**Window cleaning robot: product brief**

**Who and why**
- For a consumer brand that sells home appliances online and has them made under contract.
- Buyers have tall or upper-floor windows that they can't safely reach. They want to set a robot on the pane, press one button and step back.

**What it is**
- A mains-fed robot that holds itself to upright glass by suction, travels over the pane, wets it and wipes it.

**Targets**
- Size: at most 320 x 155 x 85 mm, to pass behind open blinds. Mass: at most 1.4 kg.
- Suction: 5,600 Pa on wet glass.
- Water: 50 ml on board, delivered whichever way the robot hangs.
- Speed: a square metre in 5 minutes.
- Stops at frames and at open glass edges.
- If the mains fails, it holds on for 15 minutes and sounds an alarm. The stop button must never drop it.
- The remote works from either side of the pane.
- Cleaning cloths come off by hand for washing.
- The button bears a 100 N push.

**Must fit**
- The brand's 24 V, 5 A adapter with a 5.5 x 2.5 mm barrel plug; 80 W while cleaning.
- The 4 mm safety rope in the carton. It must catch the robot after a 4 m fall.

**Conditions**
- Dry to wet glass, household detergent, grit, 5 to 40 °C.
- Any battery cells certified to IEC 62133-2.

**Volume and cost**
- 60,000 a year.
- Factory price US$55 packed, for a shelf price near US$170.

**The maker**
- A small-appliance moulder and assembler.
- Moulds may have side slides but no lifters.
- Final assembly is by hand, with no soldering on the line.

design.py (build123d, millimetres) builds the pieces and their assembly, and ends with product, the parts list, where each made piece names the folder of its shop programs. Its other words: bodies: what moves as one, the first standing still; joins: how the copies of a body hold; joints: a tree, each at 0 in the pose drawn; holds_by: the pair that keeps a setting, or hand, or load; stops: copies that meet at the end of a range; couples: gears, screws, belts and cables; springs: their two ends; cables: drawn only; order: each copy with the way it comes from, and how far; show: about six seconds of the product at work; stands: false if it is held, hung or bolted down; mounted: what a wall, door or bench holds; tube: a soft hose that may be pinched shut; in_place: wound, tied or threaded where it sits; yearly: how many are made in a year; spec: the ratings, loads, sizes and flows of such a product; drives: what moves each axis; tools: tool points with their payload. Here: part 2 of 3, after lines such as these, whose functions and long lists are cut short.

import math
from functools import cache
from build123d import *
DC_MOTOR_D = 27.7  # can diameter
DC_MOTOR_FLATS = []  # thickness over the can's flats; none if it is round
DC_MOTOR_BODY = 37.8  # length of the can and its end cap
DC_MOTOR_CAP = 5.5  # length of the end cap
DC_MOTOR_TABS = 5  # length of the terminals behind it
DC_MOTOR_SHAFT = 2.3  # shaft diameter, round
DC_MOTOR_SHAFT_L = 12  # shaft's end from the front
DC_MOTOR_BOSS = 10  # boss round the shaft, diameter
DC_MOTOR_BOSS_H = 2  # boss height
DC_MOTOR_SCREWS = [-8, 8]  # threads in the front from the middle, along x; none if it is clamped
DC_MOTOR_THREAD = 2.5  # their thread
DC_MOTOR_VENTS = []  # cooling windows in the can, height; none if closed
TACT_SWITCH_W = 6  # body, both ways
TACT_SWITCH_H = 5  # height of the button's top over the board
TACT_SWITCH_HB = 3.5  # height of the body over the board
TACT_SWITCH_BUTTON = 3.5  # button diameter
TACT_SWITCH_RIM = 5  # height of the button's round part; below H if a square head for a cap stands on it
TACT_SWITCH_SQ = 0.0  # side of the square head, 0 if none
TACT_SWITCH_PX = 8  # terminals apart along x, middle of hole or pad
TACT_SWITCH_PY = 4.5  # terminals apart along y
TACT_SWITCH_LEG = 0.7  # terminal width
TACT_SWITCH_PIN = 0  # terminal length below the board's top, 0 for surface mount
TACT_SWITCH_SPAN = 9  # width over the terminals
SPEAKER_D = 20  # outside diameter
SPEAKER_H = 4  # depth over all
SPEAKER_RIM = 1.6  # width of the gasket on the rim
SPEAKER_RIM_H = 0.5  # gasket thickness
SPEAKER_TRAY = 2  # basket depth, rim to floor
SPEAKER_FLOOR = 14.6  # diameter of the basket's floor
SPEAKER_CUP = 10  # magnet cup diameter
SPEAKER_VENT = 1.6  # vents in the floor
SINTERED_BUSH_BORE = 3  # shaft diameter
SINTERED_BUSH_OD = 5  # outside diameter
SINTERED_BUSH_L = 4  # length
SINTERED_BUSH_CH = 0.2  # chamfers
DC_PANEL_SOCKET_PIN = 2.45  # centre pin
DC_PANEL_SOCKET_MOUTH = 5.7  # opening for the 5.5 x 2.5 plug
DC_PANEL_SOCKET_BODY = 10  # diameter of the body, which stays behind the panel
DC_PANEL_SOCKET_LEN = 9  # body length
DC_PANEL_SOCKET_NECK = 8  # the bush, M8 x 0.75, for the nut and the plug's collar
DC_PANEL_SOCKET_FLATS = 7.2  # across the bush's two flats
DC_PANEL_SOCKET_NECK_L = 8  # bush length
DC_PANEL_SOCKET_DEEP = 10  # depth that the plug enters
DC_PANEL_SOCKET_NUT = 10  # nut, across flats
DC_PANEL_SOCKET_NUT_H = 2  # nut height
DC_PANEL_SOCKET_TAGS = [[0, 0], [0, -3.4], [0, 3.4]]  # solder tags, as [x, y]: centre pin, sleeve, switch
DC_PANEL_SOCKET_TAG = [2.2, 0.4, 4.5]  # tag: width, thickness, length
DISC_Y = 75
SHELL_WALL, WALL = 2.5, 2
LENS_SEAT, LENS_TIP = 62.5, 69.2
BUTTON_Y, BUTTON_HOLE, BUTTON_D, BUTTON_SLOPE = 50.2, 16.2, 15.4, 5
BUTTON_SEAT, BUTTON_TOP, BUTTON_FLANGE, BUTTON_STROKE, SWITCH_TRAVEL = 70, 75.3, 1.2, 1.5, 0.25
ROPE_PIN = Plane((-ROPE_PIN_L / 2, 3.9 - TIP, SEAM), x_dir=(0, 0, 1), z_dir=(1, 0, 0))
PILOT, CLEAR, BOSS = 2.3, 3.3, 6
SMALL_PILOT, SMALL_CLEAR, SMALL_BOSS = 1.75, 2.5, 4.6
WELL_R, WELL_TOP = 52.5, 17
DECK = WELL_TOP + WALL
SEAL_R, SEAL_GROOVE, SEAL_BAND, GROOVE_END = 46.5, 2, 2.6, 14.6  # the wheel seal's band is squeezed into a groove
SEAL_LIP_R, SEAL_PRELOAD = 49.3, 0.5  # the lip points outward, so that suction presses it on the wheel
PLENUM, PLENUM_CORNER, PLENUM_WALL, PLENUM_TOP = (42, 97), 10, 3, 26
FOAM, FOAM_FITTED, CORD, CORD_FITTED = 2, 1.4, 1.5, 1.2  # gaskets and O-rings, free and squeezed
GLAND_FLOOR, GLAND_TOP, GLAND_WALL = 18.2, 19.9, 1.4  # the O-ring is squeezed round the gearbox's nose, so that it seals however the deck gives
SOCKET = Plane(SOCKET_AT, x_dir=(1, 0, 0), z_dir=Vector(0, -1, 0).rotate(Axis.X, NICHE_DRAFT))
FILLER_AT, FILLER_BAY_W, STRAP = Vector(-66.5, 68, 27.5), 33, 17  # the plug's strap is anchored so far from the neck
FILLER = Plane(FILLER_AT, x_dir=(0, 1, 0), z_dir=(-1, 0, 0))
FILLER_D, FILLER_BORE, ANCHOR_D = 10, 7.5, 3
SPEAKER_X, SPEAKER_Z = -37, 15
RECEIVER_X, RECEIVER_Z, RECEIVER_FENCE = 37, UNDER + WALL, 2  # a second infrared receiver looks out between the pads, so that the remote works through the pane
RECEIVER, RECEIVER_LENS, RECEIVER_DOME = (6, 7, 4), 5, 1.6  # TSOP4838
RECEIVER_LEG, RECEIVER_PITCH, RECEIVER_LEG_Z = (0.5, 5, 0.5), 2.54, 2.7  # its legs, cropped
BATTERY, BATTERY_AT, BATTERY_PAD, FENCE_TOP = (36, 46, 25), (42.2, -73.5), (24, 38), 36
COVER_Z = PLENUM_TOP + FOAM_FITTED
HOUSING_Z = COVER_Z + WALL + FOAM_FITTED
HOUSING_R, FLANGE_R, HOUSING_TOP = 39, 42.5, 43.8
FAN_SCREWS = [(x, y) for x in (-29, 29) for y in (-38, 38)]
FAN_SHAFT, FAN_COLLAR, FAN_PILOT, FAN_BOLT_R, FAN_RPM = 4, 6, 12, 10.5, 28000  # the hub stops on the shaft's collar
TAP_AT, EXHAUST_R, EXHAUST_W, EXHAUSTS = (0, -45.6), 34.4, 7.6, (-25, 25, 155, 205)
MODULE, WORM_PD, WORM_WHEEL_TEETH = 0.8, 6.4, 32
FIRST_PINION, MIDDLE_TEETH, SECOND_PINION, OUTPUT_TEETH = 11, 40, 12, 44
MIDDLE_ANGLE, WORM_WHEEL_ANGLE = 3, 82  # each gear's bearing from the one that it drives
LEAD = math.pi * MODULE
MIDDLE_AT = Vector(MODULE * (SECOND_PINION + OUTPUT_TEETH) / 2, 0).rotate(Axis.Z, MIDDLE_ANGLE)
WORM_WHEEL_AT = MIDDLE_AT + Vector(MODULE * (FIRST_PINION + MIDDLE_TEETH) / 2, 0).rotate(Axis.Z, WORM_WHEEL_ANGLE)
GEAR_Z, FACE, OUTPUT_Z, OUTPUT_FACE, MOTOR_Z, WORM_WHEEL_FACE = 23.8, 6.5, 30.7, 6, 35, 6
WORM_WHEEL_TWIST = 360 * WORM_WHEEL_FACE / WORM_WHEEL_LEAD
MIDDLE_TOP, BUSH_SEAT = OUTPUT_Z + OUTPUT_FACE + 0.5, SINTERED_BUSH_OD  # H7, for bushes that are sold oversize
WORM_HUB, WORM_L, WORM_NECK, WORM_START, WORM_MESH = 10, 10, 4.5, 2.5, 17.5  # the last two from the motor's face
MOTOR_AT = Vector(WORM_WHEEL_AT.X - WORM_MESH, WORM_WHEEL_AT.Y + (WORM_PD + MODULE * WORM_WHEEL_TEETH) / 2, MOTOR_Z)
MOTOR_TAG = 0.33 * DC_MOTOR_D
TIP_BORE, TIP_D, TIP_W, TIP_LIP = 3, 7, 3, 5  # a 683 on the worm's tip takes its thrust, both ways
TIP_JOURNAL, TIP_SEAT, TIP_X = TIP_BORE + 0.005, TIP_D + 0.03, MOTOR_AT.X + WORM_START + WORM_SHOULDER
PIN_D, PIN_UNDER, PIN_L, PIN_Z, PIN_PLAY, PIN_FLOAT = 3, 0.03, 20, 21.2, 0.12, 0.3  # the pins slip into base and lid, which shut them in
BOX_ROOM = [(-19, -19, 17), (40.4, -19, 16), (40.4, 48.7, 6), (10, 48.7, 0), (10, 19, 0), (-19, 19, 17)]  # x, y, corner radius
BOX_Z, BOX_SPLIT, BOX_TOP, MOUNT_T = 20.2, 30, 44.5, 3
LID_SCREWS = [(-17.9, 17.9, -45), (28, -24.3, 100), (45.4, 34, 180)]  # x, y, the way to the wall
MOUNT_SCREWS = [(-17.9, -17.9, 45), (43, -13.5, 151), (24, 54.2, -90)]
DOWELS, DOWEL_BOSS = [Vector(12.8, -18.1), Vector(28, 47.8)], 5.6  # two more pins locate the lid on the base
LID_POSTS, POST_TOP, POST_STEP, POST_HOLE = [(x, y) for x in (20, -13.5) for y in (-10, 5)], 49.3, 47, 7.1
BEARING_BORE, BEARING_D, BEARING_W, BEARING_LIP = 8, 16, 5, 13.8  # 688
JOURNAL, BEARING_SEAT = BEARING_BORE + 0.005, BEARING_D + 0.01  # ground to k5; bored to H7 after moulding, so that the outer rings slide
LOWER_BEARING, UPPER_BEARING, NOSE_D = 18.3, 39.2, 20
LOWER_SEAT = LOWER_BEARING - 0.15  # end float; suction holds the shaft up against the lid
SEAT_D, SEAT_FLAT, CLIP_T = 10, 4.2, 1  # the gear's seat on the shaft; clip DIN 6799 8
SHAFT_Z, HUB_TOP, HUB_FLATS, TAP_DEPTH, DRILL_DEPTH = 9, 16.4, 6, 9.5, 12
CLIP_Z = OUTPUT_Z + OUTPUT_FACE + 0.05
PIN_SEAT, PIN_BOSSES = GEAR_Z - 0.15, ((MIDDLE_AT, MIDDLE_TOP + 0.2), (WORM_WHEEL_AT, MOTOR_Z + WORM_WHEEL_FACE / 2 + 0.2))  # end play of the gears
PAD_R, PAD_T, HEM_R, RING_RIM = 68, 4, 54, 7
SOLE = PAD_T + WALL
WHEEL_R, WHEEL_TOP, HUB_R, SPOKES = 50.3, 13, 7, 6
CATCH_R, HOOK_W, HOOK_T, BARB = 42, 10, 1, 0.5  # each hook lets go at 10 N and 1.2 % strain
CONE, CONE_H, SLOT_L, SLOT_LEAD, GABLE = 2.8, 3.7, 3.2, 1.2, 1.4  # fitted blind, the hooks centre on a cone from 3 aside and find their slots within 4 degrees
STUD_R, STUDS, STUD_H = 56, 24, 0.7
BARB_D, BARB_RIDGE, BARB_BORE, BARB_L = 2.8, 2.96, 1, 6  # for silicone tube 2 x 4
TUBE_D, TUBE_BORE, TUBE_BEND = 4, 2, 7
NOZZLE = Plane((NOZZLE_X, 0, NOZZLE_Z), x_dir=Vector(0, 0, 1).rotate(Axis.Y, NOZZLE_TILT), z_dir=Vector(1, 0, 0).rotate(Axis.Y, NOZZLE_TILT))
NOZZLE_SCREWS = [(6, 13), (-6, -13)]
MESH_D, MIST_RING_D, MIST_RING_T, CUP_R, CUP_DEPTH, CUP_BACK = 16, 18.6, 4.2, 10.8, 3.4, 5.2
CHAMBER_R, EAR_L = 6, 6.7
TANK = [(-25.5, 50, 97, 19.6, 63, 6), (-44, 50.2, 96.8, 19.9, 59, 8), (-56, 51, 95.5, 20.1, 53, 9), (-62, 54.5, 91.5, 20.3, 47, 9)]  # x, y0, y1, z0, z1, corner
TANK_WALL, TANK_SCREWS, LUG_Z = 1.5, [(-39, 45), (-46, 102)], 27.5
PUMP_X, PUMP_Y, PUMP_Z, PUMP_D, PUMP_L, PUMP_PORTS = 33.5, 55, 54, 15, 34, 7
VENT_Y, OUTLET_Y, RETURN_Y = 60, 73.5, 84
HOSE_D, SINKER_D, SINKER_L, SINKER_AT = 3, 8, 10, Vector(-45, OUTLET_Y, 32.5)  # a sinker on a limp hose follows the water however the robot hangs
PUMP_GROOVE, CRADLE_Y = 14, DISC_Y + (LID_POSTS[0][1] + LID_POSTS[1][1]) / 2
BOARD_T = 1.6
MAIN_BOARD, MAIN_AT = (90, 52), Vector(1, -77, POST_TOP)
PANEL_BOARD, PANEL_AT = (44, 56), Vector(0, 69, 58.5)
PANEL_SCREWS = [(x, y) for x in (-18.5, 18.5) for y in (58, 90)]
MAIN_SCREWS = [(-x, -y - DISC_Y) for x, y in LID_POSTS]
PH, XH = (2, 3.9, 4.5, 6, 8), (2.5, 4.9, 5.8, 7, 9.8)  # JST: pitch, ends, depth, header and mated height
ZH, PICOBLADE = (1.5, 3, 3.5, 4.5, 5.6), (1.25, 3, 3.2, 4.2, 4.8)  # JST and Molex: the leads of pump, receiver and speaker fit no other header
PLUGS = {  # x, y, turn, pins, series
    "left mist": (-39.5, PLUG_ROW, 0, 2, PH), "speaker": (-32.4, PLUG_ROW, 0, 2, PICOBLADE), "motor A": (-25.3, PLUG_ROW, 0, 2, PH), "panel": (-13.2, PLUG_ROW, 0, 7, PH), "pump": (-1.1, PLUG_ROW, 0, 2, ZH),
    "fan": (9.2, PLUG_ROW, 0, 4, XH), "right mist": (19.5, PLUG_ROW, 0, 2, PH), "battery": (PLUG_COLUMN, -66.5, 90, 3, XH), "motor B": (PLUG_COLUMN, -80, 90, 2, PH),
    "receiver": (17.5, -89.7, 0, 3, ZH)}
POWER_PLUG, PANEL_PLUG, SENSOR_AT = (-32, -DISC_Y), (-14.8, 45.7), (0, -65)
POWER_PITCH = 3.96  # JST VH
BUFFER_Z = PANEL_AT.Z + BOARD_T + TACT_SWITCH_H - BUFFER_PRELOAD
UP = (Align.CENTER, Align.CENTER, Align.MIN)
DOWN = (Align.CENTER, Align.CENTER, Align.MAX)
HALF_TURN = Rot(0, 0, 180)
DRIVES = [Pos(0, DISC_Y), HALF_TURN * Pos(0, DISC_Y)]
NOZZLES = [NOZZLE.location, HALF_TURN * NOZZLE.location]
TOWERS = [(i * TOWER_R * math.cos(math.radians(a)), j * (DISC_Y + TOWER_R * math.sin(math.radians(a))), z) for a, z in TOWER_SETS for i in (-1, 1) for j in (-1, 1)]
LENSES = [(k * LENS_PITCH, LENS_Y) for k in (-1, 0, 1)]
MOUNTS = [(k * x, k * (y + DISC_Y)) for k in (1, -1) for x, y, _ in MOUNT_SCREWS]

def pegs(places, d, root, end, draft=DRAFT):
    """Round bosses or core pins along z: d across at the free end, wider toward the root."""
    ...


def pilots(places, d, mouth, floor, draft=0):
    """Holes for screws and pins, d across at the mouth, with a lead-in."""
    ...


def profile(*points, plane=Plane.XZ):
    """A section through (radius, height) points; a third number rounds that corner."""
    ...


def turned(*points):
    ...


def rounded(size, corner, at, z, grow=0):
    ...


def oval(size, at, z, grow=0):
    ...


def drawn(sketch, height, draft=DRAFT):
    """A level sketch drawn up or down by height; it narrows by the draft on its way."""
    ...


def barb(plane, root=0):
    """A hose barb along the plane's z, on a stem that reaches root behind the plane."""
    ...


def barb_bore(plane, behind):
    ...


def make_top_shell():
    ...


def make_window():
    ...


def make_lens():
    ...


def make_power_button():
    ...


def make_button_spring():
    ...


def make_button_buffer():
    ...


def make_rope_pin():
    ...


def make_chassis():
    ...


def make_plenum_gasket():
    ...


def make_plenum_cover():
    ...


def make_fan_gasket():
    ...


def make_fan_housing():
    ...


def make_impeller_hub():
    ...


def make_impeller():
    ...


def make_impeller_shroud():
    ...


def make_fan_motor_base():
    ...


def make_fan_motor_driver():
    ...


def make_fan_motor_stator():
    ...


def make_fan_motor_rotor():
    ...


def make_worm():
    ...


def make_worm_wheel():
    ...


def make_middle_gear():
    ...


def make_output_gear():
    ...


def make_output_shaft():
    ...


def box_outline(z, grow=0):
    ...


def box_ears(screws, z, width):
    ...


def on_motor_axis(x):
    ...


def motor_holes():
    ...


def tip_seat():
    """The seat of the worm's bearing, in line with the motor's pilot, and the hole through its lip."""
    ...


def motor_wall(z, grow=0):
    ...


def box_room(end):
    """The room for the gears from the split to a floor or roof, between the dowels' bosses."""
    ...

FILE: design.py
def make_gearbox_base():
    floor, bearing_top = BOX_Z + WALL, LOWER_BEARING + BEARING_W
    with BuildPart() as base:
        add(drawn(box_outline(BOX_SPLIT, WALL), BOX_Z - BOX_SPLIT))
        add([drawn(ear, BOX_Z - BOX_SPLIT) for ear in box_ears(LID_SCREWS, BOX_SPLIT, BOSS + 0.3)])
        add([drawn(ear, -MOUNT_T, 0) for ear in box_ears(MOUNT_SCREWS, BOX_SPLIT, BOSS + 0.6)])
        add(box_room(floor), mode=Mode.SUBTRACT)
        add(drawn(motor_wall(BOX_SPLIT), BOX_TOP - WALL - 0.1 - BOX_SPLIT, 0.6))
        with Locations((MOTOR_AT.X, MOTOR_AT.Y, BOX_Z)):
            Box(1.2, 25, BOX_TOP - WALL - 0.1 - BOX_Z, align=(Align.MIN, Align.CENTER, Align.MIN))  # the motor's square seat
        add(drawn(rounded((4.1, TIP_D + 3.6), 0.6, (TIP_X + 2.35, MOTOR_AT.Y), floor), MOTOR_Z + TIP_D / 2 + 1.8 - floor, 0.6))  # pillar for the worm's bearing
        add([*motor_holes(), tip_seat()], mode=Mode.SUBTRACT)
        r = NOSE_D / 2
        add(turned((0, WELL_TOP), (r - 0.4, WELL_TOP), (r, WELL_TOP + 0.4), (r, bearing_top), (0, bearing_top)))
        add(pilots([(0, 0)], BEARING_SEAT, bearing_top, LOWER_SEAT) + pegs([(0, 0)], BEARING_LIP, WELL_TOP, LOWER_SEAT, 0), mode=Mode.SUBTRACT)
        add(pegs([MIDDLE_AT, WORM_WHEEL_AT], 6.5, floor, PIN_SEAT))
        add(pilots([MIDDLE_AT, WORM_WHEEL_AT], PIN_D, PIN_SEAT, PIN_Z) + pilots(DOWELS, PIN_D, BOX_SPLIT, PIN_Z), mode=Mode.SUBTRACT)
        add(pilots(LID_SCREWS, PILOT, BOX_SPLIT, BOX_Z + 1.4) + pegs(MOUNT_SCREWS, CLEAR, BOX_SPLIT - MOUNT_T, BOX_SPLIT, 0), mode=Mode.SUBTRACT)
    return base.part


def tip_fork():
    """It hangs from the lid astride the worm's neck, and keeps the bearing in its seat."""
    roof, end = BOX_TOP - WALL, MOTOR_Z - 1.5
    with BuildPart() as fork:
        add(drawn(rounded((WALL, TIP_D + 1.2), 0.5, (TIP_X - WALL / 2, MOTOR_AT.Y), roof), end - roof, 0.6))
        chamfer(fork.faces().sort_by(Axis.Z)[0].edges(), 0.3)
        with BuildSketch(on_motor_axis(TIP_X)):
            SlotCenterPoint((0, -2), (0, 0), TIP_LIP)
        extrude(amount=-WALL, mode=Mode.SUBTRACT)
    return fork.part


def make_gearbox_lid():
    roof, bearing_top, pin_top = BOX_TOP - WALL, UPPER_BEARING + BEARING_W, PIN_Z + PIN_L + PIN_FLOAT
    with BuildPart() as lid:
        add(drawn(box_outline(BOX_SPLIT, WALL), BOX_TOP - BOX_SPLIT))
        add([drawn(ear, WALL, 0) for ear in box_ears(LID_SCREWS, BOX_SPLIT, BOSS + 0.3)])
        add(box_room(roof), mode=Mode.SUBTRACT)
        add(drawn(motor_wall(BOX_SPLIT, 0.55), roof - BOX_SPLIT), mode=Mode.SUBTRACT)  # open round the base's motor wall
        add(tip_fork())
        r, cap = NOSE_D / 2, bearing_top + 2.3
        add(turned((0, UPPER_BEARING), (r - 0.1, UPPER_BEARING), (r, roof), (r, BOX_TOP), (r - 0.1, cap - 0.8), (r - 0.9, cap), (0, cap)))
        add(pilots([(0, 0)], BEARING_SEAT, UPPER_BEARING, bearing_top) + pegs([(0, 0)], BEARING_LIP, bearing_top, bearing_top + 0.6, 0), mode=Mode.SUBTRACT)
        for at, end in PIN_BOSSES:
            add(pegs([at], 5.8, roof, end))
            add(pilots([at], PIN_D, end, pin_top), mode=Mode.SUBTRACT)
        add(pilots(DOWELS, PIN_D, BOX_SPLIT, pin_top), mode=Mode.SUBTRACT)
        add(pegs(LID_POSTS, SMALL_BOSS, BOX_TOP, POST_TOP))  # for the main board on one drive, the pump on the other
        add(pegs(LID_POSTS, BOSS, BOX_TOP, POST_STEP) + pegs(LID_POSTS, SMALL_BOSS, roof, POST_TOP - POST_HOLE - 1.4))
        add(pilots(LID_POSTS, SMALL_PILOT, POST_TOP, POST_TOP - POST_HOLE) + pegs(LID_SCREWS, CLEAR, BOX_SPLIT, BOX_SPLIT + WALL, 0), mode=Mode.SUBTRACT)
    return lid.part


def dc_motor_helper(width, top, length):
    with BuildSketch(Plane.XY.offset(top)) as outline:
        Circle(width / 2)
        for flats in DC_MOTOR_FLATS:
            Rectangle(width + 1, flats + width - DC_MOTOR_D, mode=Mode.INTERSECT)
    return extrude(outline.sketch, -length)


def make_dc_motor_motor():
    top = Align.CENTER, Align.CENTER, Align.MAX
    with BuildPart() as motor:
        add(dc_motor_helper(DC_MOTOR_D, 0, DC_MOTOR_BODY - DC_MOTOR_CAP))
        fillet(motor.faces().sort_by(Axis.Z)[-1].edges(), 0.9)  # the can is drawn from sheet
        add(dc_motor_helper(DC_MOTOR_D - 1, DC_MOTOR_CAP - DC_MOTOR_BODY, DC_MOTOR_CAP))  # plastic end cap
        Cylinder(DC_MOTOR_BOSS / 2, DC_MOTOR_BOSS_H, align=(Align.CENTER, Align.CENTER, Align.MIN))
        Cylinder(DC_MOTOR_SHAFT / 2 + 0.02, 2 * DC_MOTOR_BOSS_H + 2, mode=Mode.SUBTRACT)
        with Locations((0, 0, -DC_MOTOR_BODY)):
            Cylinder(DC_MOTOR_BOSS / 2, DC_MOTOR_TABS / 2, align=top)  # rear bearing
        with Locations((-DC_MOTOR_D * 0.33, 0, -DC_MOTOR_BODY), (DC_MOTOR_D * 0.33, 0, -DC_MOTOR_BODY)):
            Box(0.4, DC_MOTOR_D * 0.1, DC_MOTOR_TABS, align=top)  # terminals
        for x in DC_MOTOR_SCREWS:
            with Locations((x, 0, 0)):
                Cylinder(DC_MOTOR_THREAD / 2, 6, mode=Mode.SUBTRACT)
        for high in DC_MOTOR_VENTS:
            with Locations((0, DC_MOTOR_D / 2, -high), (0, -DC_MOTOR_D / 2, -high)):
                Box(DC_MOTOR_D * 0.35, 4, high, mode=Mode.SUBTRACT)
    return motor.part


def make_dc_motor_shaft():
    with BuildPart() as shaft:
        with Locations((0, 0, -DC_MOTOR_BOSS_H - 0.9)):
            Cylinder(DC_MOTOR_SHAFT / 2, DC_MOTOR_SHAFT_L + DC_MOTOR_BOSS_H + 0.9, align=(Align.CENTER, Align.CENTER, Align.MIN))
        chamfer(shaft.edges().group_by(Axis.Z)[-1], 0.2)
    return shaft.part


def make_motor_capacitor():
    end = MOTOR_TAG - 0.2
    with BuildPart() as capacitor:
        add(turned((0, -end), (0.25, -end), (0.25, -2), (1.2, -2, 0.8), (1.2, 2, 0.8), (0.25, 2), (0.25, end), (0, end)))
    return capacitor.part


def make_sintered_bush_bush():
    with BuildPart() as bush:
        Cylinder(SINTERED_BUSH_OD / 2, SINTERED_BUSH_L, align=(Align.CENTER, Align.CENTER, Align.MIN))
        Cylinder(SINTERED_BUSH_BORE / 2, 3 * SINTERED_BUSH_L, mode=Mode.SUBTRACT)
        chamfer(bush.edges().filter_by(GeomType.CIRCLE), SINTERED_BUSH_CH)
    return bush.part


def make_gear_pin():
    r = (PIN_D - PIN_UNDER) / 2
    with BuildPart() as pin:
        add(turned((0, 0), (r - 0.2, 0), (r, 0.5), (r, PIN_L - 0.5), (r - 0.2, PIN_L), (0, PIN_L)))
    return pin.part


def make_bearing_ring(bore, outside, width):
    with BuildPart() as ring:
        Cylinder(outside / 2, width, align=UP)
        Hole(bore / 2)
        chamfer(ring.edges().filter_by(GeomType.CIRCLE), 0.15)
    return ring.part


def make_clip():
    with BuildPart() as clip:
        with BuildSketch():
            Circle(8)
            Circle(4, mode=Mode.SUBTRACT)
            Polygon((0, 3.3), (9, 4.6), (9, -4.6), (0, -3.3), align=None, mode=Mode.SUBTRACT)
        extrude(amount=CLIP_T)
    return clip.part


def make_o_ring(bore):
    with BuildPart() as ring:
        Torus((bore + CORD) / 2, CORD / 2)
    return ring.part


# Discs

def hook_slots():
    """The wheel's slots for the ring's hooks, funnelled from below."""
    web, half = WHEEL_TOP - WALL, HOOK_W / 2 + 0.25
    side = [(half + SLOT_LEAD, web), (half, web + SLOT_LEAD), (half, WHEEL_TOP)]
    funnel = profile(*side, *((-y, z) for y, z in reversed(side)), plane=Plane.YZ.offset(CATCH_R - 5))
    slot = Solid.extrude(funnel.face(), (10, 0, 0)) & turned((CATCH_R, web), (CATCH_R + SLOT_L, web), (CATCH_R + SLOT_L, WHEEL_TOP), (CATCH_R, WHEEL_TOP))
    return [Rot(0, 0, 360 * k / SPOKES) * slot for k in range(SPOKES)]


def make_wheel():
    web, hub_end = WHEEL_TOP - WALL, SHAFT_Z - WALL
    with BuildPart() as wheel:
        add(turned((0, hub_end), (HUB_R - 0.1, hub_end), (HUB_R, web), (WHEEL_R - 2, web), (WHEEL_R - 1.9, SOLE + 0.3), (WHEEL_R - 1.6, SOLE), (WHEEL_R - 0.1, SOLE), (WHEEL_R, web),
                   (WHEEL_R - 0.05, WHEEL_TOP), (HUB_R, WHEEL_TOP), (HUB_R - 0.1, HUB_TOP), (0, HUB_TOP)))
        foot = CATCH_R - CONE
        add(turned((foot - 1.4, web), (foot - 1.3, web - CONE_H), (foot, web - CONE_H), (CATCH_R, web)))
        rib = drawn(rounded((foot - HUB_R + 1.5, 1.5), 0.6, ((foot + HUB_R) / 2 - 0.75, 0), web), 0.3 - CONE_H)
        add([Rot(0, 0, 360 * k / SPOKES) * rib for k in range(SPOKES)])
        with BuildSketch(Plane.XY.offset(web)):  # air openings between the spokes
            Circle(CATCH_R - 6)
            Circle(HUB_R + 6, mode=Mode.SUBTRACT)
            with PolarLocations(CATCH_R / 2, SPOKES):
                Rectangle(CATCH_R, 7, mode=Mode.SUBTRACT)
            fillet(vertices(), 2)
        extrude(amount=WALL, mode=Mode.SUBTRACT)
        add(hook_slots(), mode=Mode.SUBTRACT)
        with BuildSketch(Plane.XY.offset(SHAFT_Z)):
            Circle(BEARING_BORE / 2 + 0.06)
            Rectangle(HUB_FLATS + 0.1, 10, mode=Mode.INTERSECT)
        extrude(amount=HUB_TOP - SHAFT_Z, mode=Mode.SUBTRACT)
        chamfer(wheel.faces().sort_by(Axis.Z)[-1].inner_wires()[0].edges(), 0.4)
        add(pegs([(0, 0)], 4.4, hub_end, SHAFT_Z, 0), mode=Mode.SUBTRACT)
    return wheel.part


def make_wheel_seal():
    inner, outer, root, end = SEAL_R - SEAL_BAND / 2, SEAL_R + SEAL_BAND / 2, GROOVE_END - 0.2, WHEEL_TOP - SEAL_PRELOAD
    with BuildPart() as seal:
        add(turned((inner + 0.5, WELL_TOP), (outer - 0.5, WELL_TOP), (outer, WELL_TOP - 0.6), (outer, root), (SEAL_LIP_R, end + 0.5), (SEAL_LIP_R, end), (SEAL_LIP_R - 0.7, end),
                   (outer - 1.1, root), (inner, root), (inner, WELL_TOP - 0.6)))
    return seal.part


def make_cleaning_ring():
    r, rim, collar = CATCH_R + 0.15, PAD_R - PAD_T, WHEEL_R - 2.15
    with BuildPart() as ring:
        add(turned((r, PAD_T), (rim, PAD_T, 1), (rim, RING_RIM, 0.8), (rim - 1.8, RING_RIM), (rim - 1.9, SOLE), (collar, SOLE), (collar - 0.1, SOLE + 3.5), (collar - 0.5, SOLE + 4), (collar - 1.4, SOLE + 4), (collar - 1.5, SOLE), (r, SOLE)))
        with Locations((0, 0, SOLE)):
            with PolarLocations((rim + WHEEL_R) / 2 - 0.1, 2 * SPOKES, 15):
                Box(rim - WHEEL_R - 1.6, 1.2, RING_RIM - SOLE, align=UP)
        add(pegs([Vector(STUD_R, 0).rotate(Axis.Z, 360 * k / STUDS) for k in range(STUDS)], 1, PAD_T, PAD_T - STUD_H, 20))  # they bite into the pad and turn it
        tip = CATCH_R - BARB  # the barb's back slopes at 45 degrees, so that a hand pulls the ring off
        top = WHEEL_TOP + BARB + 0.3 + GABLE
        section = profile((r, SOLE), (r + HOOK_T, SOLE), (r + HOOK_T - 0.1, top), (r + 0.2, top), (tip, WHEEL_TOP + BARB + 0.3), (tip, WHEEL_TOP + BARB), (CATCH_R + 0.07, WHEEL_TOP - 0.07))
        side = [(HOOK_W / 2 + 0.1, SOLE), (HOOK_W / 2, top - GABLE), (HOOK_W / 2 - GABLE, top)]
        width = profile(*side, *((-y, z) for y, z in reversed(side)), plane=Plane.YZ.offset(CATCH_R - 5))
        hook = (Rot(0, 0, -15) * Solid.revolve(section.face(), 30, Axis.Z)) & Solid.extrude(width.face(), (10, 0, 0))
        add([Rot(0, 0, 360 * k / SPOKES) * hook for k in range(SPOKES)])
    return ring.part


def make_pad():
    rim, top = PAD_R - PAD_T, RING_RIM + PAD_T
    with BuildPart() as pad:
        add(turned((0, 0), (PAD_R, 0, PAD_T + 1), (PAD_R, top, PAD_T + 0.8), (HEM_R, top), (HEM_R, RING_RIM, PAD_T - 0.3), (rim, RING_RIM, 0.8), (rim, PAD_T, 1), (0, PAD_T)))
    return pad.part


# Spray

def tank_section(row, inset, shift=0):
    x, y0, y1, z0, z1, corner = row
    with BuildSketch(Plane.YZ.offset(x + shift)) as outline:
        with Locations(((y0 + y1) / 2, (z0 + z1) / 2)):
            RectangleRounded(y1 - y0 - 2 * inset, z1 - z0 - 2 * inset, corner - inset)
    return outline.sketch


def tank_body(inset):
    return Solid.make_loft([tank_section(row, inset, inset * share).wire() for row, share in zip(TANK, (0, 0, 0.4, 1))], ruled=True)


OUTLET, RETURN, TANK_VENT = (Plane((TANK[0][0] + TANK_WALL, y, PUMP_Z), z_dir=(1, 0, 0)) for y in (OUTLET_Y, RETURN_Y, VENT_Y))
PICK_UP = -OUTLET.offset(-TANK_WALL)
NECK_L = TANK[-1][0] - FILLER_AT.X


def lug_slots():
    """They open inboard, and their ends rest on the screws: so the tank can't give way to the seal or the plug."""
    return [drawn(oval((CLEAR + 5, CLEAR), (x + 2.7, y), LUG_Z - 0.3), WALL + 0.6, 0) for x, y in TANK_SCREWS]


def make_tank():
    with BuildPart() as tank:
        add(tank_body(0))
        for x, y in TANK_SCREWS:  # forked lugs
            inward = math.copysign(1, DISC_Y - y)
            root = Plane((x + 3.5, y + 1.2 * inward, LUG_Z + WALL / 2), x_dir=(0, 1, 0), z_dir=(-1, 0, 0))
            add(root * drawn(rounded((9.8, WALL + 0.08), 0.3, (0, 0), 0), 8, 0.6))
        add(lug_slots(), mode=Mode.SUBTRACT)
        add([FILLER * step for step in pegs([(0, 0)], FILLER_D, -NECK_L, 0, 0.6) + pegs([(0, 0)], FILLER_D + 3.6, -NECK_L, -WALL - CORD_FITTED)])  # neck, and the collar behind its O-ring
        add(tank_body(TANK_WALL), mode=Mode.SUBTRACT)
        add(FILLER * pilots([(0, 0)], FILLER_BORE, 0, -NECK_L - TANK_WALL - 0.5)[0], mode=Mode.SUBTRACT)
    return tank.part


def make_tank_lid():
    with BuildPart() as lid:
        extrude(tank_section(TANK[0], 0), TANK_WALL)
        extrude(tank_section(TANK[0], TANK_WALL + 0.25) - tank_section(TANK[0], TANK_WALL + 1.25), -1)  # locates it for welding
        add([barb(plane) for plane in (OUTLET, PICK_UP, RETURN)])
        add([barb_bore(OUTLET, TANK_WALL + BARB_L), barb_bore(RETURN, TANK_WALL), Solid.make_cylinder(1, TANK_WALL, TANK_VENT.offset(-TANK_WALL))], mode=Mode.SUBTRACT)
    return lid.part


def make_sinker():
    with BuildPart() as sinker:
        add(turned((0, -SINKER_L), (SINKER_D / 2, -SINKER_L, 2), (SINKER_D / 2, 0, 2), (0, 0)))
        add(barb(Plane.XY))
        add(barb_bore(Plane.XY, SINKER_L), mode=Mode.SUBTRACT)
    return sinker.part


def make_vent_patch():
    with BuildPart() as patch:
        Cylinder(3.5, 0.3, align=UP)
    return patch.part


def make_filler_plug():
    r, neck, head, strap, stem = FILLER_BORE / 2, -NECK_L - TANK_WALL, 2.4, 1.2, ANCHOR_D / 2 + 0.15
    bead = [(r - 0.4, neck - 2.6), (r + 0.8, neck - 1.2), (r + 0.8, neck - 0.7), (r + 0.3, neck - 0.1)]  # it springs out behind the neck
    with BuildPart() as plug:
        add(turned((0, 1), (r - 1.8, 1), (r - 1.5, neck - 2.6), *bead, (r + 0.3, 0), (FILLER_D / 2 + 0.8, 0), (FILLER_D / 2 + 0.8, head), (0, head)))
        with BuildSketch(Plane.XY.offset(head - strap)):
            SlotCenterPoint((0, 6.5), (0, 8), 7)  # pull tab
            SlotCenterPoint((STRAP / 2 + 2, 0), (STRAP, 0), 3)  # strap
        extrude(amount=strap)
        add(Pos(STRAP, 0) * turned((0, head), (3, head), (3, 0), (stem, 0), (stem, -WALL), (stem + 0.5, -WALL - 0.3), (stem - 0.6, -WALL - 2.1), (0, -WALL - 2.1)))  # barbed anchor, which seals its hole
    return plug.part


NOZZLE_PORTS = [Plane((0, k * (CUP_R + 0.2), -CUP_BACK), z_dir=(0, k, 0)) for k in (1, -1)]  # the water passes through, behind the mesh


def nozzle_bores():
    return [barb_bore(port, CUP_R - CHAMBER_R + 1) for port in NOZZLE_PORTS]


def make_nozzle_holder():
    r, chamber = MIST_RING_D / 2 + 0.15, CHAMBER_R
    with BuildPart() as holder:
        add(turned((0, 0), (CUP_R - 0.1, 0), (CUP_R, -CUP_BACK), (chamber + 1.5, -CUP_BACK), (chamber + 1.3, -8.8, 1), (0, -8.8)))
        for x, y in NOZZLE_SCREWS:
            add(drawn(box_ears([(x, y, math.degrees(math.atan2(-y, -x)))], -CUP_BACK, SMALL_BOSS + 0.2)[0], CUP_BACK))
        add(pegs(NOZZLE_SCREWS, SMALL_BOSS, -CUP_BACK, -EAR_L))
        add([barb(port, CUP_R - chamber) for port in NOZZLE_PORTS])
        add(turned((0, 0), (r + 0.3, 0), (r + 0.05, -0.3), (r, -CUP_DEPTH), (chamber, -CUP_DEPTH), (chamber - 0.1, -7.3), (0, -7.3)), mode=Mode.SUBTRACT)
        add(nozzle_bores() + pilots(NOZZLE_SCREWS, SMALL_PILOT, 0, -EAR_L), mode=Mode.SUBTRACT)
        with Locations((0, -CUP_R, 0)):
            Box(3.4, 4, 2.9, align=DOWN, mode=Mode.SUBTRACT)  # for the leads
    return holder.part


def make_atomiser():
    with BuildPart() as disc:
        add(turned((0, -0.35), (MESH_D / 2, -0.35), (MESH_D / 2, 0.35), (4, 0.35), (4, -0.15), (0, -0.15)))
        with PolarLocations(1, 6):
            Hole(0.2)  # the mesh
    return disc.part


def make_atomiser_ring():
    r, half = MIST_RING_D / 2, MIST_RING_T / 2
    with BuildPart() as ring:
        add(turned((5.6, -half), (r, -half, 0.6), (r, half, 0.6), (5.6, half), (5, 0.35), (MESH_D / 2, 0.35), (MESH_D / 2, -0.35), (5, -0.35)))
    return ring.part


def make_pump():
    r = PUMP_D / 2
    with BuildPart() as pump:
        add(turned((0, 0), (r, 0, 0.8), (r, -PUMP_GROOVE), (r - 0.3, -PUMP_GROOVE), (r - 0.3, -PUMP_GROOVE - 0.5), (r, -PUMP_GROOVE - 0.5), (r, -PUMP_L, 0.8), (0, -PUMP_L)))
        for x in (-PUMP_PORTS / 2, PUMP_PORTS / 2):
            add(barb(Plane((x, 0, 0))))
            add(barb_bore(Plane((x, 0, 0)), 4), mode=Mode.SUBTRACT)
        add(pegs([(0, 0)], PUMP_D - 4, -3, -6, 0), mode=Mode.SUBTRACT)  # the diaphragm's chamber
        with Locations((-4, 0, -PUMP_L), (4, 0, -PUMP_L)):
            Box(0.3, 1.6, 2.5, align=DOWN)
    return pump.part


def make_pump_cradle():
    (x, near), (_, far) = LID_POSTS[:2]
    r, length, foot, sole = PUMP_D / 2 - 0.2, far - near + 6, x - PUMP_X, POST_STEP - PUMP_Z
    with BuildPart() as cradle:
        with BuildSketch(Plane.XZ):
            Circle(r + 1.9)
            with Locations((foot - SMALL_BOSS, sole)):
                Rectangle(-foot, POST_TOP - POST_STEP + 0.3, align=(Align.MIN, Align.MIN))  # squeezed under screws that seat on the posts
            Circle(r, mode=Mode.SUBTRACT)
        extrude(amount=length / 2, both=True)
        with BuildSketch(Plane.XZ.offset(CRADLE_Y - PUMP_Y - PUMP_GROOVE)):  # a bead in the pump's groove
            Circle(r + 1)
            Circle(r - 0.3, mode=Mode.SUBTRACT)
        extrude(amount=-0.5)
        for end in (-1, 1):
            add(drawn(rounded((SMALL_BOSS + 0.1, 2 * SMALL_BOSS + 1.5), 2.2, (foot, end * length / 2), sole), WALL + 1, 0), mode=Mode.SUBTRACT)
    return cradle.part


def bends(points, radius):
    """A route with its corners rounded: (point, direction) at both ends and at the start, middle and end of each bend."""
    points = [Vector(p) for p in points]
    ways = [(b - a).normalized() for a, b in zip(points, points[1:])]
    route = [(points[0], ways[0])]
    for corner, a, b in zip(points[1:], ways, ways[1:]):
        half = math.radians(a.get_angle(b)) / 2
        leg, rise = radius * math.tan(half), radius / math.cos(half) - radius
        route += [(corner - a * leg, a), (corner + (b - a).normalized() * rise, (a + b).normalized()), (corner + b * leg, b)]
    return route + [(points[-1], ways[-1])]


def make_tube(points, d=TUBE_D):
    route = bends(points, TUBE_BEND)
    at = [p for p, _ in route]
    with BuildPart() as tube:
        with BuildLine():
            for k in range(0, len(at), 3):
                Line(at[k], at[k + 1])
                if k + 3 < len(at):
                    ThreePointArc(*at[k + 1:k + 4])
        with BuildSketch(Plane(at[0], z_dir=route[0][1])):
            Circle(d / 2)
            Circle(TUBE_BORE / 2, mode=Mode.SUBTRACT)
        sweep()
        r, grip = BARB_D / 2 - 0.05, BARB_L - 0.45
        for end in (Plane(at[0], z_dir=route[0][1]), Plane(at[-1], z_dir=-route[-1][1])):  # stretched over the barbs
            add(end * turned((r - 0.1, 0), (d / 2 + 0.25, 0), (d / 2 + 0.25, grip), (d / 2 - 0.1, grip + 1), (r - 0.1, grip + 1)))
            add(Solid.make_cylinder(r, grip, end), mode=Mode.SUBTRACT)
    return tube.part


# The pump draws the water through both nozzles and returns it to the tank, so the meshes never stand under pressure and air is carried off
OUTFLOW_X, INFLOW_X = PUMP_X - PUMP_PORTS / 2, PUMP_X + PUMP_PORTS / 2
REAR_BARB, FRONT_BARB = (NOZZLE.from_local_coords(port.offset(0.5).origin) for port in NOZZLE_PORTS)
DESCENT = [Vector(41, -35, HOUSING_TOP + 2.4), Vector(REAR_BARB.X, -30, REAR_BARB.Z), REAR_BARB]
SENSOR_Z = POST_TOP + BOARD_T
HOSE = [PICK_UP.offset(0.5).origin, (SINKER_AT.X, OUTLET_Y, PUMP_Z), SINKER_AT + Vector(0, 0, 0.5)]
TUBES = {
    "Suction tube": [OUTLET.offset(0.5).origin, (-9, OUTLET_Y, PUMP_Z), (-9, 41, 50), *(p.rotate(Axis.Z, 180) for p in DESCENT)],
    "Left tube": [*((-p.X, p.Y, p.Z) for p in reversed(DESCENT)), *DESCENT],
    "Right tube": [FRONT_BARB, (FRONT_BARB.X, 27, FRONT_BARB.Z), (42, 31, 38), (INFLOW_X, 38, PUMP_Z), (INFLOW_X, PUMP_Y - 0.5, PUMP_Z)],
    "Pump tube": [(OUTFLOW_X, PUMP_Y - 0.5, PUMP_Z), (OUTFLOW_X, 40, PUMP_Z), (3, 40, PUMP_Z), (3, RETURN_Y, PUMP_Z), RETURN.offset(0.5).origin],
    "Pressure tube": [(*TAP_AT, COVER_Z + WALL + 0.5), (*TAP_AT, 68), (*SENSOR_AT, 68), (*SENSOR_AT, SENSOR_Z + 4.5)]}


# Electrics

def make_board(size, centre, screws, pins=()):
    with BuildPart() as board:
        with BuildSketch():
            RectangleRounded(*size, 3)
            with Locations(*[(x - centre.X, y - centre.Y) for x, y in screws]):
                Circle(1.35, mode=Mode.SUBTRACT)
            for x, y in pins:
                with Locations((x - centre.X, y - centre.Y)):
                    Circle(0.85, mode=Mode.SUBTRACT)
        extrude(amount=BOARD_T)
    return board.part


def make_main_board():
    return make_board(MAIN_BOARD, MAIN_AT, MAIN_SCREWS, [(POWER_PLUG[0], POWER_PLUG[1] + k * POWER_PITCH / 2) for k in (-1, 1)])


def make_button_board():
    return make_board(PANEL_BOARD, PANEL_AT, PANEL_SCREWS)


def make_plug(pins, series=PH):
    """An upright header with its keyed plug in it."""
    pitch, ends, depth, header, mated = series
    length = pitch * (pins - 1) + ends
    with BuildPart() as plug:
        with Locations((0, -0.55, 0)):
            Box(length, depth, header, align=UP)
        Box(length - 0.6, depth - 1.5, mated, align=UP)
        with Locations((0, depth / 2 - 0.6, 2)):
            Box(2, 0.6, mated - 2, align=UP)  # key
    return plug.part


def make_side_plug(width, height, start, end):
    """A lying header whose plug leaves toward -y."""
    with BuildPart() as plug:
        with Locations((0, start, 0)):
            Box(width, 0.65 * (start - end), height, align=(Align.CENTER, Align.MAX, Align.MIN))
        with Locations((0, end, 0.4)):
            Box(width - 1, 0.5 * (start - end), height - 1.2, align=(Align.CENTER, Align.MIN, Align.MIN))
        with Locations((0, end + 0.5, height - 0.8)):
            Box(width / 3, 0.5 * (start - end), 0.8, align=(Align.CENTER, Align.MIN, Align.MIN))  # latch
    return plug.part

def make_pressure_sensor():
    with BuildPart() as sensor:
        Box(7, 7, 4, align=UP)
        with GridLocations(0, 2.54, 1, 3):
            Box(10, 0.9, 0.3, align=UP)
        add(barb(Plane.XY.offset(4)))
        add(barb_bore(Plane.XY.offset(4), 1), mode=Mode.SUBTRACT)
    return sensor.part


def make_infrared_receiver():
    """It lies on its face, with its legs toward -y: supply, ground and output along x."""
    with BuildPart() as receiver:
        Box(*RECEIVER, align=UP)
        fillet(receiver.edges().filter_by(Axis.Z), 0.4)
        with Locations((0, 0, RECEIVER_LENS / 2 - RECEIVER_DOME)):
            Sphere(RECEIVER_LENS / 2)
        with Locations((0, -(RECEIVER[1] + RECEIVER_LEG[1]) / 2, RECEIVER_LEG_Z)):
            with GridLocations(RECEIVER_PITCH, 0, 3, 1):
                Box(*RECEIVER_LEG)
    return receiver.part


def make_tact_switch_body():
    side, pin = TACT_SWITCH_W / 2, TACT_SWITCH_PX / 2
    leg = [(side - 0.3, 1), (side - 0.3, 1.3), (side + 0.7, 1.3), (side + 0.7, 0.3), (TACT_SWITCH_SPAN / 2, 0.3), (TACT_SWITCH_SPAN / 2, 0), (side + 0.4, 0), (side + 0.4, 1)]
    if TACT_SWITCH_PIN:  # kinked, so that it holds in the board until it is soldered
        leg = [(side - 0.3, 1), (side - 0.3, 1.3), (pin + 0.15, 1.3), (pin + 0.15, 0), (TACT_SWITCH_SPAN / 2, -1), (pin + 0.15, -2), (pin + 0.1, -TACT_SWITCH_PIN),
               (pin - 0.1, -TACT_SWITCH_PIN), (pin - 0.15, -2), (TACT_SWITCH_SPAN / 2 - 0.3, -1), (pin - 0.15, 0), (pin - 0.15, 1)]
    with BuildPart() as body:
        with Locations((0, 0, (TACT_SWITCH_HB - 0.4) / 2)):
            Box(TACT_SWITCH_W, TACT_SWITCH_W, TACT_SWITCH_HB - 0.4)
        with Locations((0, 0, TACT_SWITCH_HB - 0.2)):
            Box(TACT_SWITCH_W - 0.3, TACT_SWITCH_W - 0.3, 0.4)  # the steel cover
        with Locations(*[(s * 0.38 * TACT_SWITCH_W, t * 0.38 * TACT_SWITCH_W, TACT_SWITCH_HB + 0.1) for s in (-1, 1) for t in (-1, 1)]):
            Cylinder(0.07 * TACT_SWITCH_W, 0.2)  # the pegs that rivet it on
        with Locations((0, 0, TACT_SWITCH_HB)):
            Cylinder(TACT_SWITCH_BUTTON / 2 + 0.1, 2.6, mode=Mode.SUBTRACT)
        for y in (-TACT_SWITCH_PY / 2, TACT_SWITCH_PY / 2):
            with BuildSketch(Plane.XZ.offset(y)):
                with BuildLine():
                    Polyline(*leg, close=True)
                make_face()
                mirror(about=Plane.YZ)
            extrude(amount=TACT_SWITCH_LEG / 2, both=True)
    return body.part


def make_tact_switch_button():
    with BuildPart() as button:
        with Locations((0, 0, TACT_SWITCH_HB - 0.8)):
            Cylinder(TACT_SWITCH_BUTTON / 2, TACT_SWITCH_RIM - TACT_SWITCH_HB + 0.8, align=(Align.CENTER, Align.CENTER, Align.MIN))
        chamfer(button.faces().sort_by(Axis.Z)[-1].edges(), 0.15)
        if TACT_SWITCH_SQ:
            with Locations((0, 0, (TACT_SWITCH_RIM + TACT_SWITCH_H) / 2)):
                Box(TACT_SWITCH_SQ, TACT_SWITCH_SQ, TACT_SWITCH_H - TACT_SWITCH_RIM)  # a cap presses onto it
    return button.part


def make_battery():
    with BuildPart() as battery:
        Box(*BATTERY, align=UP)
        fillet(battery.edges(), 2)
    return battery.part


def make_battery_pad():
    with BuildPart() as pad:
        extrude(rounded(BATTERY_PAD, 3, (0, 0), 0), FOAM)
    return pad.part


def make_speaker_basket():
    a, b, g = SPEAKER_D / 2 - SPEAKER_RIM - 0.8, SPEAKER_FLOOR / 2, -SPEAKER_RIM_H
    with BuildPart() as basket:
        with BuildSketch(Plane.XZ):  # 0.5 mm sheet, pressed to a tray with a flat rim
            with BuildLine():
                Polyline((0, -SPEAKER_TRAY), (b, -SPEAKER_TRAY), (a, g), (SPEAKER_D / 2, g), (SPEAKER_D / 2, g - 0.5), (a + 0.5, g - 0.5), (b + 0.4, -SPEAKER_TRAY - 0.5), (0, -SPEAKER_TRAY - 0.5), close=True)
            make_face()
        revolve(axis=Axis.Z)
        with PolarLocations((SPEAKER_CUP + SPEAKER_FLOOR) / 4, 6):
            Cylinder(SPEAKER_VENT / 2, 100, mode=Mode.SUBTRACT)
        with Locations((0, 0, -SPEAKER_H)):
            Cylinder(SPEAKER_CUP / 2, SPEAKER_H - SPEAKER_TRAY, align=(Align.CENTER, Align.CENTER, Align.MIN))  # the magnet in its cup
        fillet(basket.edges().group_by(Axis.Z)[0], 0.5)
    return basket.part


def make_speaker_cone():
    a, g, c = SPEAKER_D / 2 - SPEAKER_RIM, -SPEAKER_RIM_H, SPEAKER_CUP * 0.36
    roll, low = 0.07 * SPEAKER_D, -SPEAKER_TRAY + 0.6
    with BuildPart() as cone:
        with BuildSketch(Plane.XZ):  # rim, roll, cone and dome: one curve drawn twice, 0.25 mm apart
            with BuildLine():
                for up in (0, 0.25):
                    Line((a - 0.02, g + up), (a - 0.8, g + up))
                    ThreePointArc((a - 0.8, g + up), (a - 0.8 - roll / 2, g + up + 0.1 * roll), (a - 0.8 - roll, g + up))
                    Line((a - 0.8 - roll, g + up), (c, low + up))
                    ThreePointArc((c, low + up), (c / 2, low + up + 0.19 * c), (0, low + up + 0.25 * c))
                Line((a - 0.02, g), (a - 0.02, g + 0.25))
                Line((0, low + 0.25 * c), (0, low + 0.25 * c + 0.25))
            make_face()
        revolve(axis=Axis.Z)
    return cone.part


def make_speaker_gasket():
    with BuildPart() as gasket:
        Cylinder(SPEAKER_D / 2, SPEAKER_RIM_H, align=(Align.CENTER, Align.CENTER, Align.MAX))
        Cylinder(SPEAKER_D / 2 - SPEAKER_RIM, SPEAKER_RIM_H, align=(Align.CENTER, Align.CENTER, Align.MAX), mode=Mode.SUBTRACT)
    return gasket.part


def make_speaker_terminals():
    wide = (SPEAKER_FLOOR - SPEAKER_CUP) / 2 - 0.6
    with BuildPart() as terminals:
        with Locations((0, -(SPEAKER_FLOOR + SPEAKER_CUP) / 4, -SPEAKER_TRAY - 0.5)):
            Box(SPEAKER_CUP * 0.38, wide, 0.6, align=(Align.CENTER, Align.CENTER, Align.MAX))
        with Locations((-SPEAKER_CUP * 0.1, -(SPEAKER_FLOOR + SPEAKER_CUP) / 4, -SPEAKER_TRAY - 1.1), (SPEAKER_CUP * 0.1, -(SPEAKER_FLOOR + SPEAKER_CUP) / 4, -SPEAKER_TRAY - 1.1)):
            Cylinder(min(wide, SPEAKER_CUP * 0.2) * 0.4, 0.2, align=(Align.CENTER, Align.CENTER, Align.MAX))  # solder
    return terminals.part


def socket_bush(play=0):
    with BuildSketch() as bush:
        Circle(DC_PANEL_SOCKET_NECK / 2 + play)
        Rectangle(DC_PANEL_SOCKET_FLATS + 2 * play, DC_PANEL_SOCKET_BODY, mode=Mode.INTERSECT)  # two flats keep it from turning
    return bush.sketch


def make_dc_panel_socket_body():
    with BuildPart() as body:
        Cylinder(DC_PANEL_SOCKET_BODY / 2, DC_PANEL_SOCKET_LEN, align=DOWN)
        extrude(socket_bush(), DC_PANEL_SOCKET_NECK_L)
        chamfer(body.edges().group_by(Axis.Z)[-1], 0.3)
        with Locations((0, 0, DC_PANEL_SOCKET_NECK_L)):
            Cylinder(DC_PANEL_SOCKET_MOUTH / 2, DC_PANEL_SOCKET_DEEP, align=DOWN, mode=Mode.SUBTRACT)
    return body.part


def make_dc_panel_socket_metal():
    wide, thick, long = DC_PANEL_SOCKET_TAG
    with BuildPart() as metal:
        with Locations((0, 0, DC_PANEL_SOCKET_NECK_L - DC_PANEL_SOCKET_DEEP)):
            Cylinder(DC_PANEL_SOCKET_PIN / 2, DC_PANEL_SOCKET_DEEP - 1, align=UP)
        fillet(metal.edges().group_by(Axis.Z)[-1], 0.3 * DC_PANEL_SOCKET_PIN)
        for x, y in DC_PANEL_SOCKET_TAGS:
            with Locations((x, y, -DC_PANEL_SOCKET_LEN - long / 2)):
                Box(wide, thick, long)
            with Locations(Location((x, y, -DC_PANEL_SOCKET_LEN - 0.65 * long), (90, 0, 0))):
                Cylinder(0.28 * wide, 2, mode=Mode.SUBTRACT)  # wire eye
    return metal.part


def make_dc_panel_socket_nut():
    with BuildPart() as nut:
        with BuildSketch():
            RegularPolygon(DC_PANEL_SOCKET_NUT / 2, 6, major_radius=False, rotation=30)
            Circle(DC_PANEL_SOCKET_NECK / 2 + 0.02, mode=Mode.SUBTRACT)
        extrude(amount=DC_PANEL_SOCKET_NUT_H)
    return nut.part


def make_screw(d, length, head, height, tapping=False, socket=0, flange=0):
    """A pan, flange or button head screw; a tapping screw has a point."""
    r, point = d / 2, (0.8 * d, 0.1 * d) if tapping else (0.12 * d, 0.38 * d)
    with BuildPart() as screw:
        add(turned((0, -length), (point[1], -length), (r, point[0] - length), (r, 0), (head / 2, 0), (head / 2, height, 0.75 * height if socket else 0.5 * height), (0, height)))
        if flange:
            Cylinder(flange / 2, 0.6, align=UP)
        with BuildSketch(Plane.XY.offset(height)):
            if socket:
                RegularPolygon(socket / 2, 6, major_radius=False)
            else:
                Rectangle(0.5 * head, 0.13 * head)
                Rectangle(0.13 * head, 0.5 * head)
        extrude(amount=-0.6 * height, mode=Mode.SUBTRACT)
    return screw.part


# Places

def meshed(turn, teeth, bearing, other_teeth):
    """The turn of a gear that stands at that bearing from its mate, tooth in gap."""
    return bearing + 180 + 180 / other_teeth - (turn - bearing) * teeth / other_teeth


MIDDLE_TURN = meshed(0, OUTPUT_TEETH, MIDDLE_ANGLE, SECOND_PINION)
WORM_WHEEL_TURN = meshed(MIDDLE_TURN, MIDDLE_TEETH, WORM_WHEEL_ANGLE, FIRST_PINION)
WORM_TURN = 180 - 360 * (WORM_MESH - WORM_START) / LEAD + WORM_WHEEL_TEETH * (WORM_WHEEL_TURN + WORM_WHEEL_TWIST / 2 - 90)
MOTORS = [drive * on_motor_axis(MOTOR_AT.X).location for drive in DRIVES]
WORM_TIPS = [drive * on_motor_axis(TIP_X).location for drive in DRIVES]
TAG_Z = 1 - DC_MOTOR_BODY - DC_MOTOR_TABS
FAN = Pos(0, 0, HOUSING_TOP)
FLIP = Rot(180, 0, 0)
SOCKET_SEAT = SOCKET.offset(-WALL).location
SPEAKER = Pos(SPEAKER_X, 0, SPEAKER_Z) * Rot(0, 180, 0)
SWITCH = Pos(0, BUTTON_Y, PANEL_AT.Z + BOARD_T)
SHELL_SCREWS = [Pos(x, y, z - WALL) * FLIP for x, y, z in TOWERS]
BOX_SCREWS = [drive * Pos(x, y, BOX_SPLIT + WALL) for drive in DRIVES for x, y, _ in LID_SCREWS]
PUMP_SCREWS = [Pos(x, y + DISC_Y, POST_TOP) for x, y in LID_POSTS[:2]]
PLUG_AT = {name: Pos(x, y, SENSOR_Z) * Rot(0, 0, turn) for name, (x, y, turn, *_) in PLUGS.items()}

if __name__ == "__main__":
    lens, base, lid, motor, motor_shaft, worm = make_lens(), make_gearbox_base(), make_gearbox_lid(), make_dc_motor_motor(), make_dc_motor_shaft(), make_worm()
    worm_wheel, middle_gear, output_gear, shaft, pin = make_worm_wheel(), make_middle_gear(), make_output_gear(), make_output_shaft(), make_gear_pin()
    inner, outer, clip, o_ring = make_bearing_ring(BEARING_BORE, 10.6, BEARING_W), make_bearing_ring(10.7, BEARING_D, BEARING_W), make_clip(), make_o_ring(NOSE_D)
    tip_inner, tip_outer = make_bearing_ring(TIP_BORE, 4.3, TIP_W), make_bearing_ring(4.4, TIP_D, TIP_W)
    bush, wheel, seal, ring, pad = make_sintered_bush_bush(), make_wheel(), make_wheel_seal(), make_cleaning_ring(), make_pad()
    holder, atomiser, atomiser_ring, plug, capacitor = make_nozzle_holder(), make_atomiser(), make_atomiser_ring(), make_plug(2), make_motor_capacitor()
    screw, long_screw = make_screw(2.9, 9.5, 5.5, 2.4, True), make_screw(2.9, 13, 5.5, 2.4, True)
    small_screw, short_screw, flange_screw = make_screw(2.2, 8, 4.2, 1.8, True), make_screw(2.2, 6.5, 4.2, 1.8, True), make_screw(2.2, 6.5, 4.2, 2.2, True, flange=7)
    motor_screw, fan_motor_screw, wheel_screw = make_screw(2.5, 5, 5, 2.1), make_screw(3, 5, 5.7, 1.65, socket=2), make_screw(4, 10, 7.6, 2.2, socket=2.5)
    assembly = Compound(children=[
        Location() * make_chassis(),  # Chassis-1
        Location() * make_top_shell(),  # Top shell-1
        Location() * make_window(),  # Window-1
        ROPE_PIN.location * make_rope_pin(),  # Rope pin-1
        *[Pos(x, y, LENS_SEAT) * lens for x, y in LENSES],  # Lens
        Pos(0, BUTTON_Y, BUTTON_SEAT) * make_power_button(),  # Power button-1
        Pos(0, BUTTON_Y, BUFFER_Z) * make_button_buffer(),  # Button buffer-1
        SWITCH * make_button_spring(),  # Button spring-1
        Pos(PANEL_AT) * make_button_board(),  # Button board-1
        SWITCH * make_tact_switch_body(),  # Switch body-1
        SWITCH * make_tact_switch_button(),  # Switch plunger-1
        Pos(*PANEL_PLUG, PANEL_AT.Z + BOARD_T) * make_side_plug(12, 4.3, 1.6, -5.5),  # Button board plug-1
        *[Pos(x, y, PANEL_AT.Z) * FLIP * short_screw for x, y in PANEL_SCREWS],  # Button board screw
        *[place * screw for place in SHELL_SCREWS],  # Shell screw
        Pos(0, 0, (PLENUM_TOP + COVER_Z - FOAM) / 2) * make_plenum_gasket(),  # Plenum gasket-1
        Location() * make_plenum_cover(),  # Plenum cover-1
        Pos(0, 0, HOUSING_Z - (FOAM + FOAM_FITTED) / 2) * make_fan_gasket(),  # Fan gasket-1
        Location() * make_fan_housing(),  # Fan housing-1
        Location() * make_impeller_hub(),  # Impeller hub-1
        Location() * make_impeller(),  # Impeller-1
        Location() * make_impeller_shroud(),  # Impeller shroud-1
        FAN * make_fan_motor_base(),  # Fan motor base-1
        FAN * make_fan_motor_driver(),  # Fan motor driver-1
        FAN * make_fan_motor_stator(),  # Fan motor stator-1
        FAN * make_fan_motor_rotor(),  # Fan motor rotor-1
        *[FAN * Rot(0, 0, 90 + 120 * k) * Pos(FAN_BOLT_R, 0, -WALL) * FLIP * fan_motor_screw for k in range(3)],  # Fan motor screw
        *[Pos(x, y, HOUSING_Z + WALL) * long_screw for x, y in FAN_SCREWS],  # Fan screw
        *[drive * base for drive in DRIVES],  # Gearbox base
        *[drive * lid for drive in DRIVES],  # Gearbox lid
        *[place * motor for place in MOTORS],  # Drive motor
        *[place * motor_shaft for place in MOTORS],  # Motor shaft
        *[place * Pos(0, 0, TAG_Z) * Rot(0, 90, 0) * capacitor for place in MOTORS],  # Motor capacitor
        *[place * Pos(0, 0, WORM_START) * Rot(0, 0, WORM_TURN) * worm for place in MOTORS],  # Worm
        *[place * tip_inner for place in WORM_TIPS],  # Worm bearing inner ring
        *[place * tip_outer for place in WORM_TIPS],  # Worm bearing outer ring
        *[place * Pos(x, 0, BOX_ROOM[3][0] - MOTOR_AT.X - 0.03) * motor_screw for place in MOTORS for x in DC_MOTOR_SCREWS],  # Motor screw
        *[drive * Pos(WORM_WHEEL_AT) * Rot(0, 0, WORM_WHEEL_TURN) * worm_wheel for drive in DRIVES],  # Worm wheel
        *[drive * Pos(MIDDLE_AT) * Rot(0, 0, MIDDLE_TURN) * middle_gear for drive in DRIVES],  # Middle gear
        *[drive * Pos(MIDDLE_AT.X, MIDDLE_AT.Y, z) * bush for drive in DRIVES for z in (GEAR_Z, MIDDLE_TOP - SINTERED_BUSH_L)],  # Gear bush
        *[drive * output_gear for drive in DRIVES],  # Output gear
        *[drive * shaft for drive in DRIVES],  # Output shaft
        *[drive * Pos(0, 0, CLIP_Z + 0.05) * clip for drive in DRIVES],  # Gear clip
        *[drive * Pos(at.X, at.Y, PIN_Z) * pin for drive in DRIVES for at in (MIDDLE_AT, WORM_WHEEL_AT)],  # Gear pin
        *[drive * Pos(at.X, at.Y, PIN_Z) * pin for drive in DRIVES for at in DOWELS],  # Lid dowel
        *[drive * Pos(0, 0, z) * inner for drive in DRIVES for z in (LOWER_BEARING, UPPER_BEARING)],  # Bearing inner ring
        *[drive * Pos(0, 0, z) * outer for drive in DRIVES for z in (LOWER_BEARING, UPPER_BEARING)],  # Bearing outer ring
        *[drive * Pos(0, 0, GLAND_FLOOR + CORD / 2) * o_ring for drive in DRIVES],  # Nose seal
        *[place * screw for place in BOX_SCREWS],  # Lid screw
        *[Pos(x, y, BOX_SPLIT) * screw for x, y in MOUNTS],  # Drive screw
        *[drive * wheel for drive in DRIVES],  # Wheel
        *[drive * Pos(0, 0, SHAFT_Z - WALL) * FLIP * wheel_screw for drive in DRIVES],  # Wheel screw
        *[drive * seal for drive in DRIVES],  # Wheel seal
        *[drive * ring for drive in DRIVES],  # Cleaning ring
        *[drive * pad for drive in DRIVES],  # Pad
        Location() * make_tank(),  # Tank-1
        Location() * make_tank_lid(),  # Tank lid-1
        TANK_VENT.location * make_vent_patch(),  # Vent patch-1
        FILLER.location * make_filler_plug(),  # Filler plug-1
        FILLER.offset(-WALL - CORD_FITTED / 2).location * make_o_ring(FILLER_D),  # Filler seal-1
        Location() * make_tube(HOSE, HOSE_D),  # Pick-up hose-1
        Pos(SINKER_AT) * make_sinker(),  # Sinker-1
        *[Pos(x, y, LUG_Z + WALL) * screw for x, y in TANK_SCREWS],  # Tank screw
        Pos(PUMP_X, PUMP_Y, PUMP_Z) * Rot(90, 0, 0) * make_pump(),  # Pump-1
        Pos(PUMP_X, CRADLE_Y, PUMP_Z) * make_pump_cradle(),  # Pump cradle-1
        *[place * flange_screw for place in PUMP_SCREWS],  # Pump screw
        Location() * make_tube(TUBES["Suction tube"]),  # Suction tube-1
        Location() * make_tube(TUBES["Pump tube"]),  # Pump tube-1
        Location() * make_tube(TUBES["Right tube"]),  # Right tube-1
        Location() * make_tube(TUBES["Left tube"]),  # Left tube-1
        Location() * make_tube(TUBES["Pressure tube"]),  # Pressure tube-1
        *[place * holder for place in NOZZLES],  # Nozzle holder
        *[place * Pos(0, 0, -CUP_DEPTH / 2) * atomiser for place in NOZZLES],  # Atomiser
        *[place * Pos(0, 0, -CUP_DEPTH / 2) * atomiser_ring for place in NOZZLES],  # Atomiser ring
        *[place * Pos(x, y, WALL) * small_screw for place in NOZZLES for x, y in NOZZLE_SCREWS],  # Nozzle screw
        Pos(MAIN_AT) * make_main_board(),  # Main board-1
        *[Pos(x, y, SENSOR_Z) * small_screw for x, y in MAIN_SCREWS],  # Main board screw
        Pos(*SENSOR_AT, SENSOR_Z) * make_pressure_sensor(),  # Pressure sensor-1
        *[PLUG_AT[name] * plug for name in PLUGS if PLUGS[name][3:] == (2, PH)],  # Two-pin plug
        PLUG_AT["pump"] * make_plug(2, ZH),  # Pump plug-1
        PLUG_AT["speaker"] * HALF_TURN * make_plug(2, PICOBLADE),  # Speaker plug-1
        PLUG_AT["receiver"] * make_plug(3, ZH),  # Receiver plug-1
        PLUG_AT["battery"] * make_plug(3, XH),  # Battery plug-1
        PLUG_AT["fan"] * make_plug(4, XH),  # Fan plug-1
        PLUG_AT["panel"] * make_plug(7),  # Panel plug-1
        Pos(*POWER_PLUG, SENSOR_Z) * Rot(0, 0, -90) * make_side_plug(7.9, 8.5, 1, -17),  # Power plug-1
        Pos(*BATTERY_AT, DECK + FOAM) * make_battery(),  # Battery-1
        *[Pos(BATTERY_AT[0] - 4, BATTERY_AT[1], z) * make_battery_pad() for z in (DECK, DECK + FOAM + BATTERY[2])],  # Battery pad
        SPEAKER * make_speaker_basket(),  # Speaker basket-1
        SPEAKER * make_speaker_cone(),  # Speaker cone-1
        SPEAKER * make_speaker_gasket(),  # Speaker gasket-1
        SPEAKER * make_speaker_terminals(),  # Speaker terminals-1
        Pos(RECEIVER_X, 0, RECEIVER_Z) * make_infrared_receiver(),  # Infrared receiver-1
        SOCKET_SEAT * make_dc_panel_socket_body(),  # DC socket-1
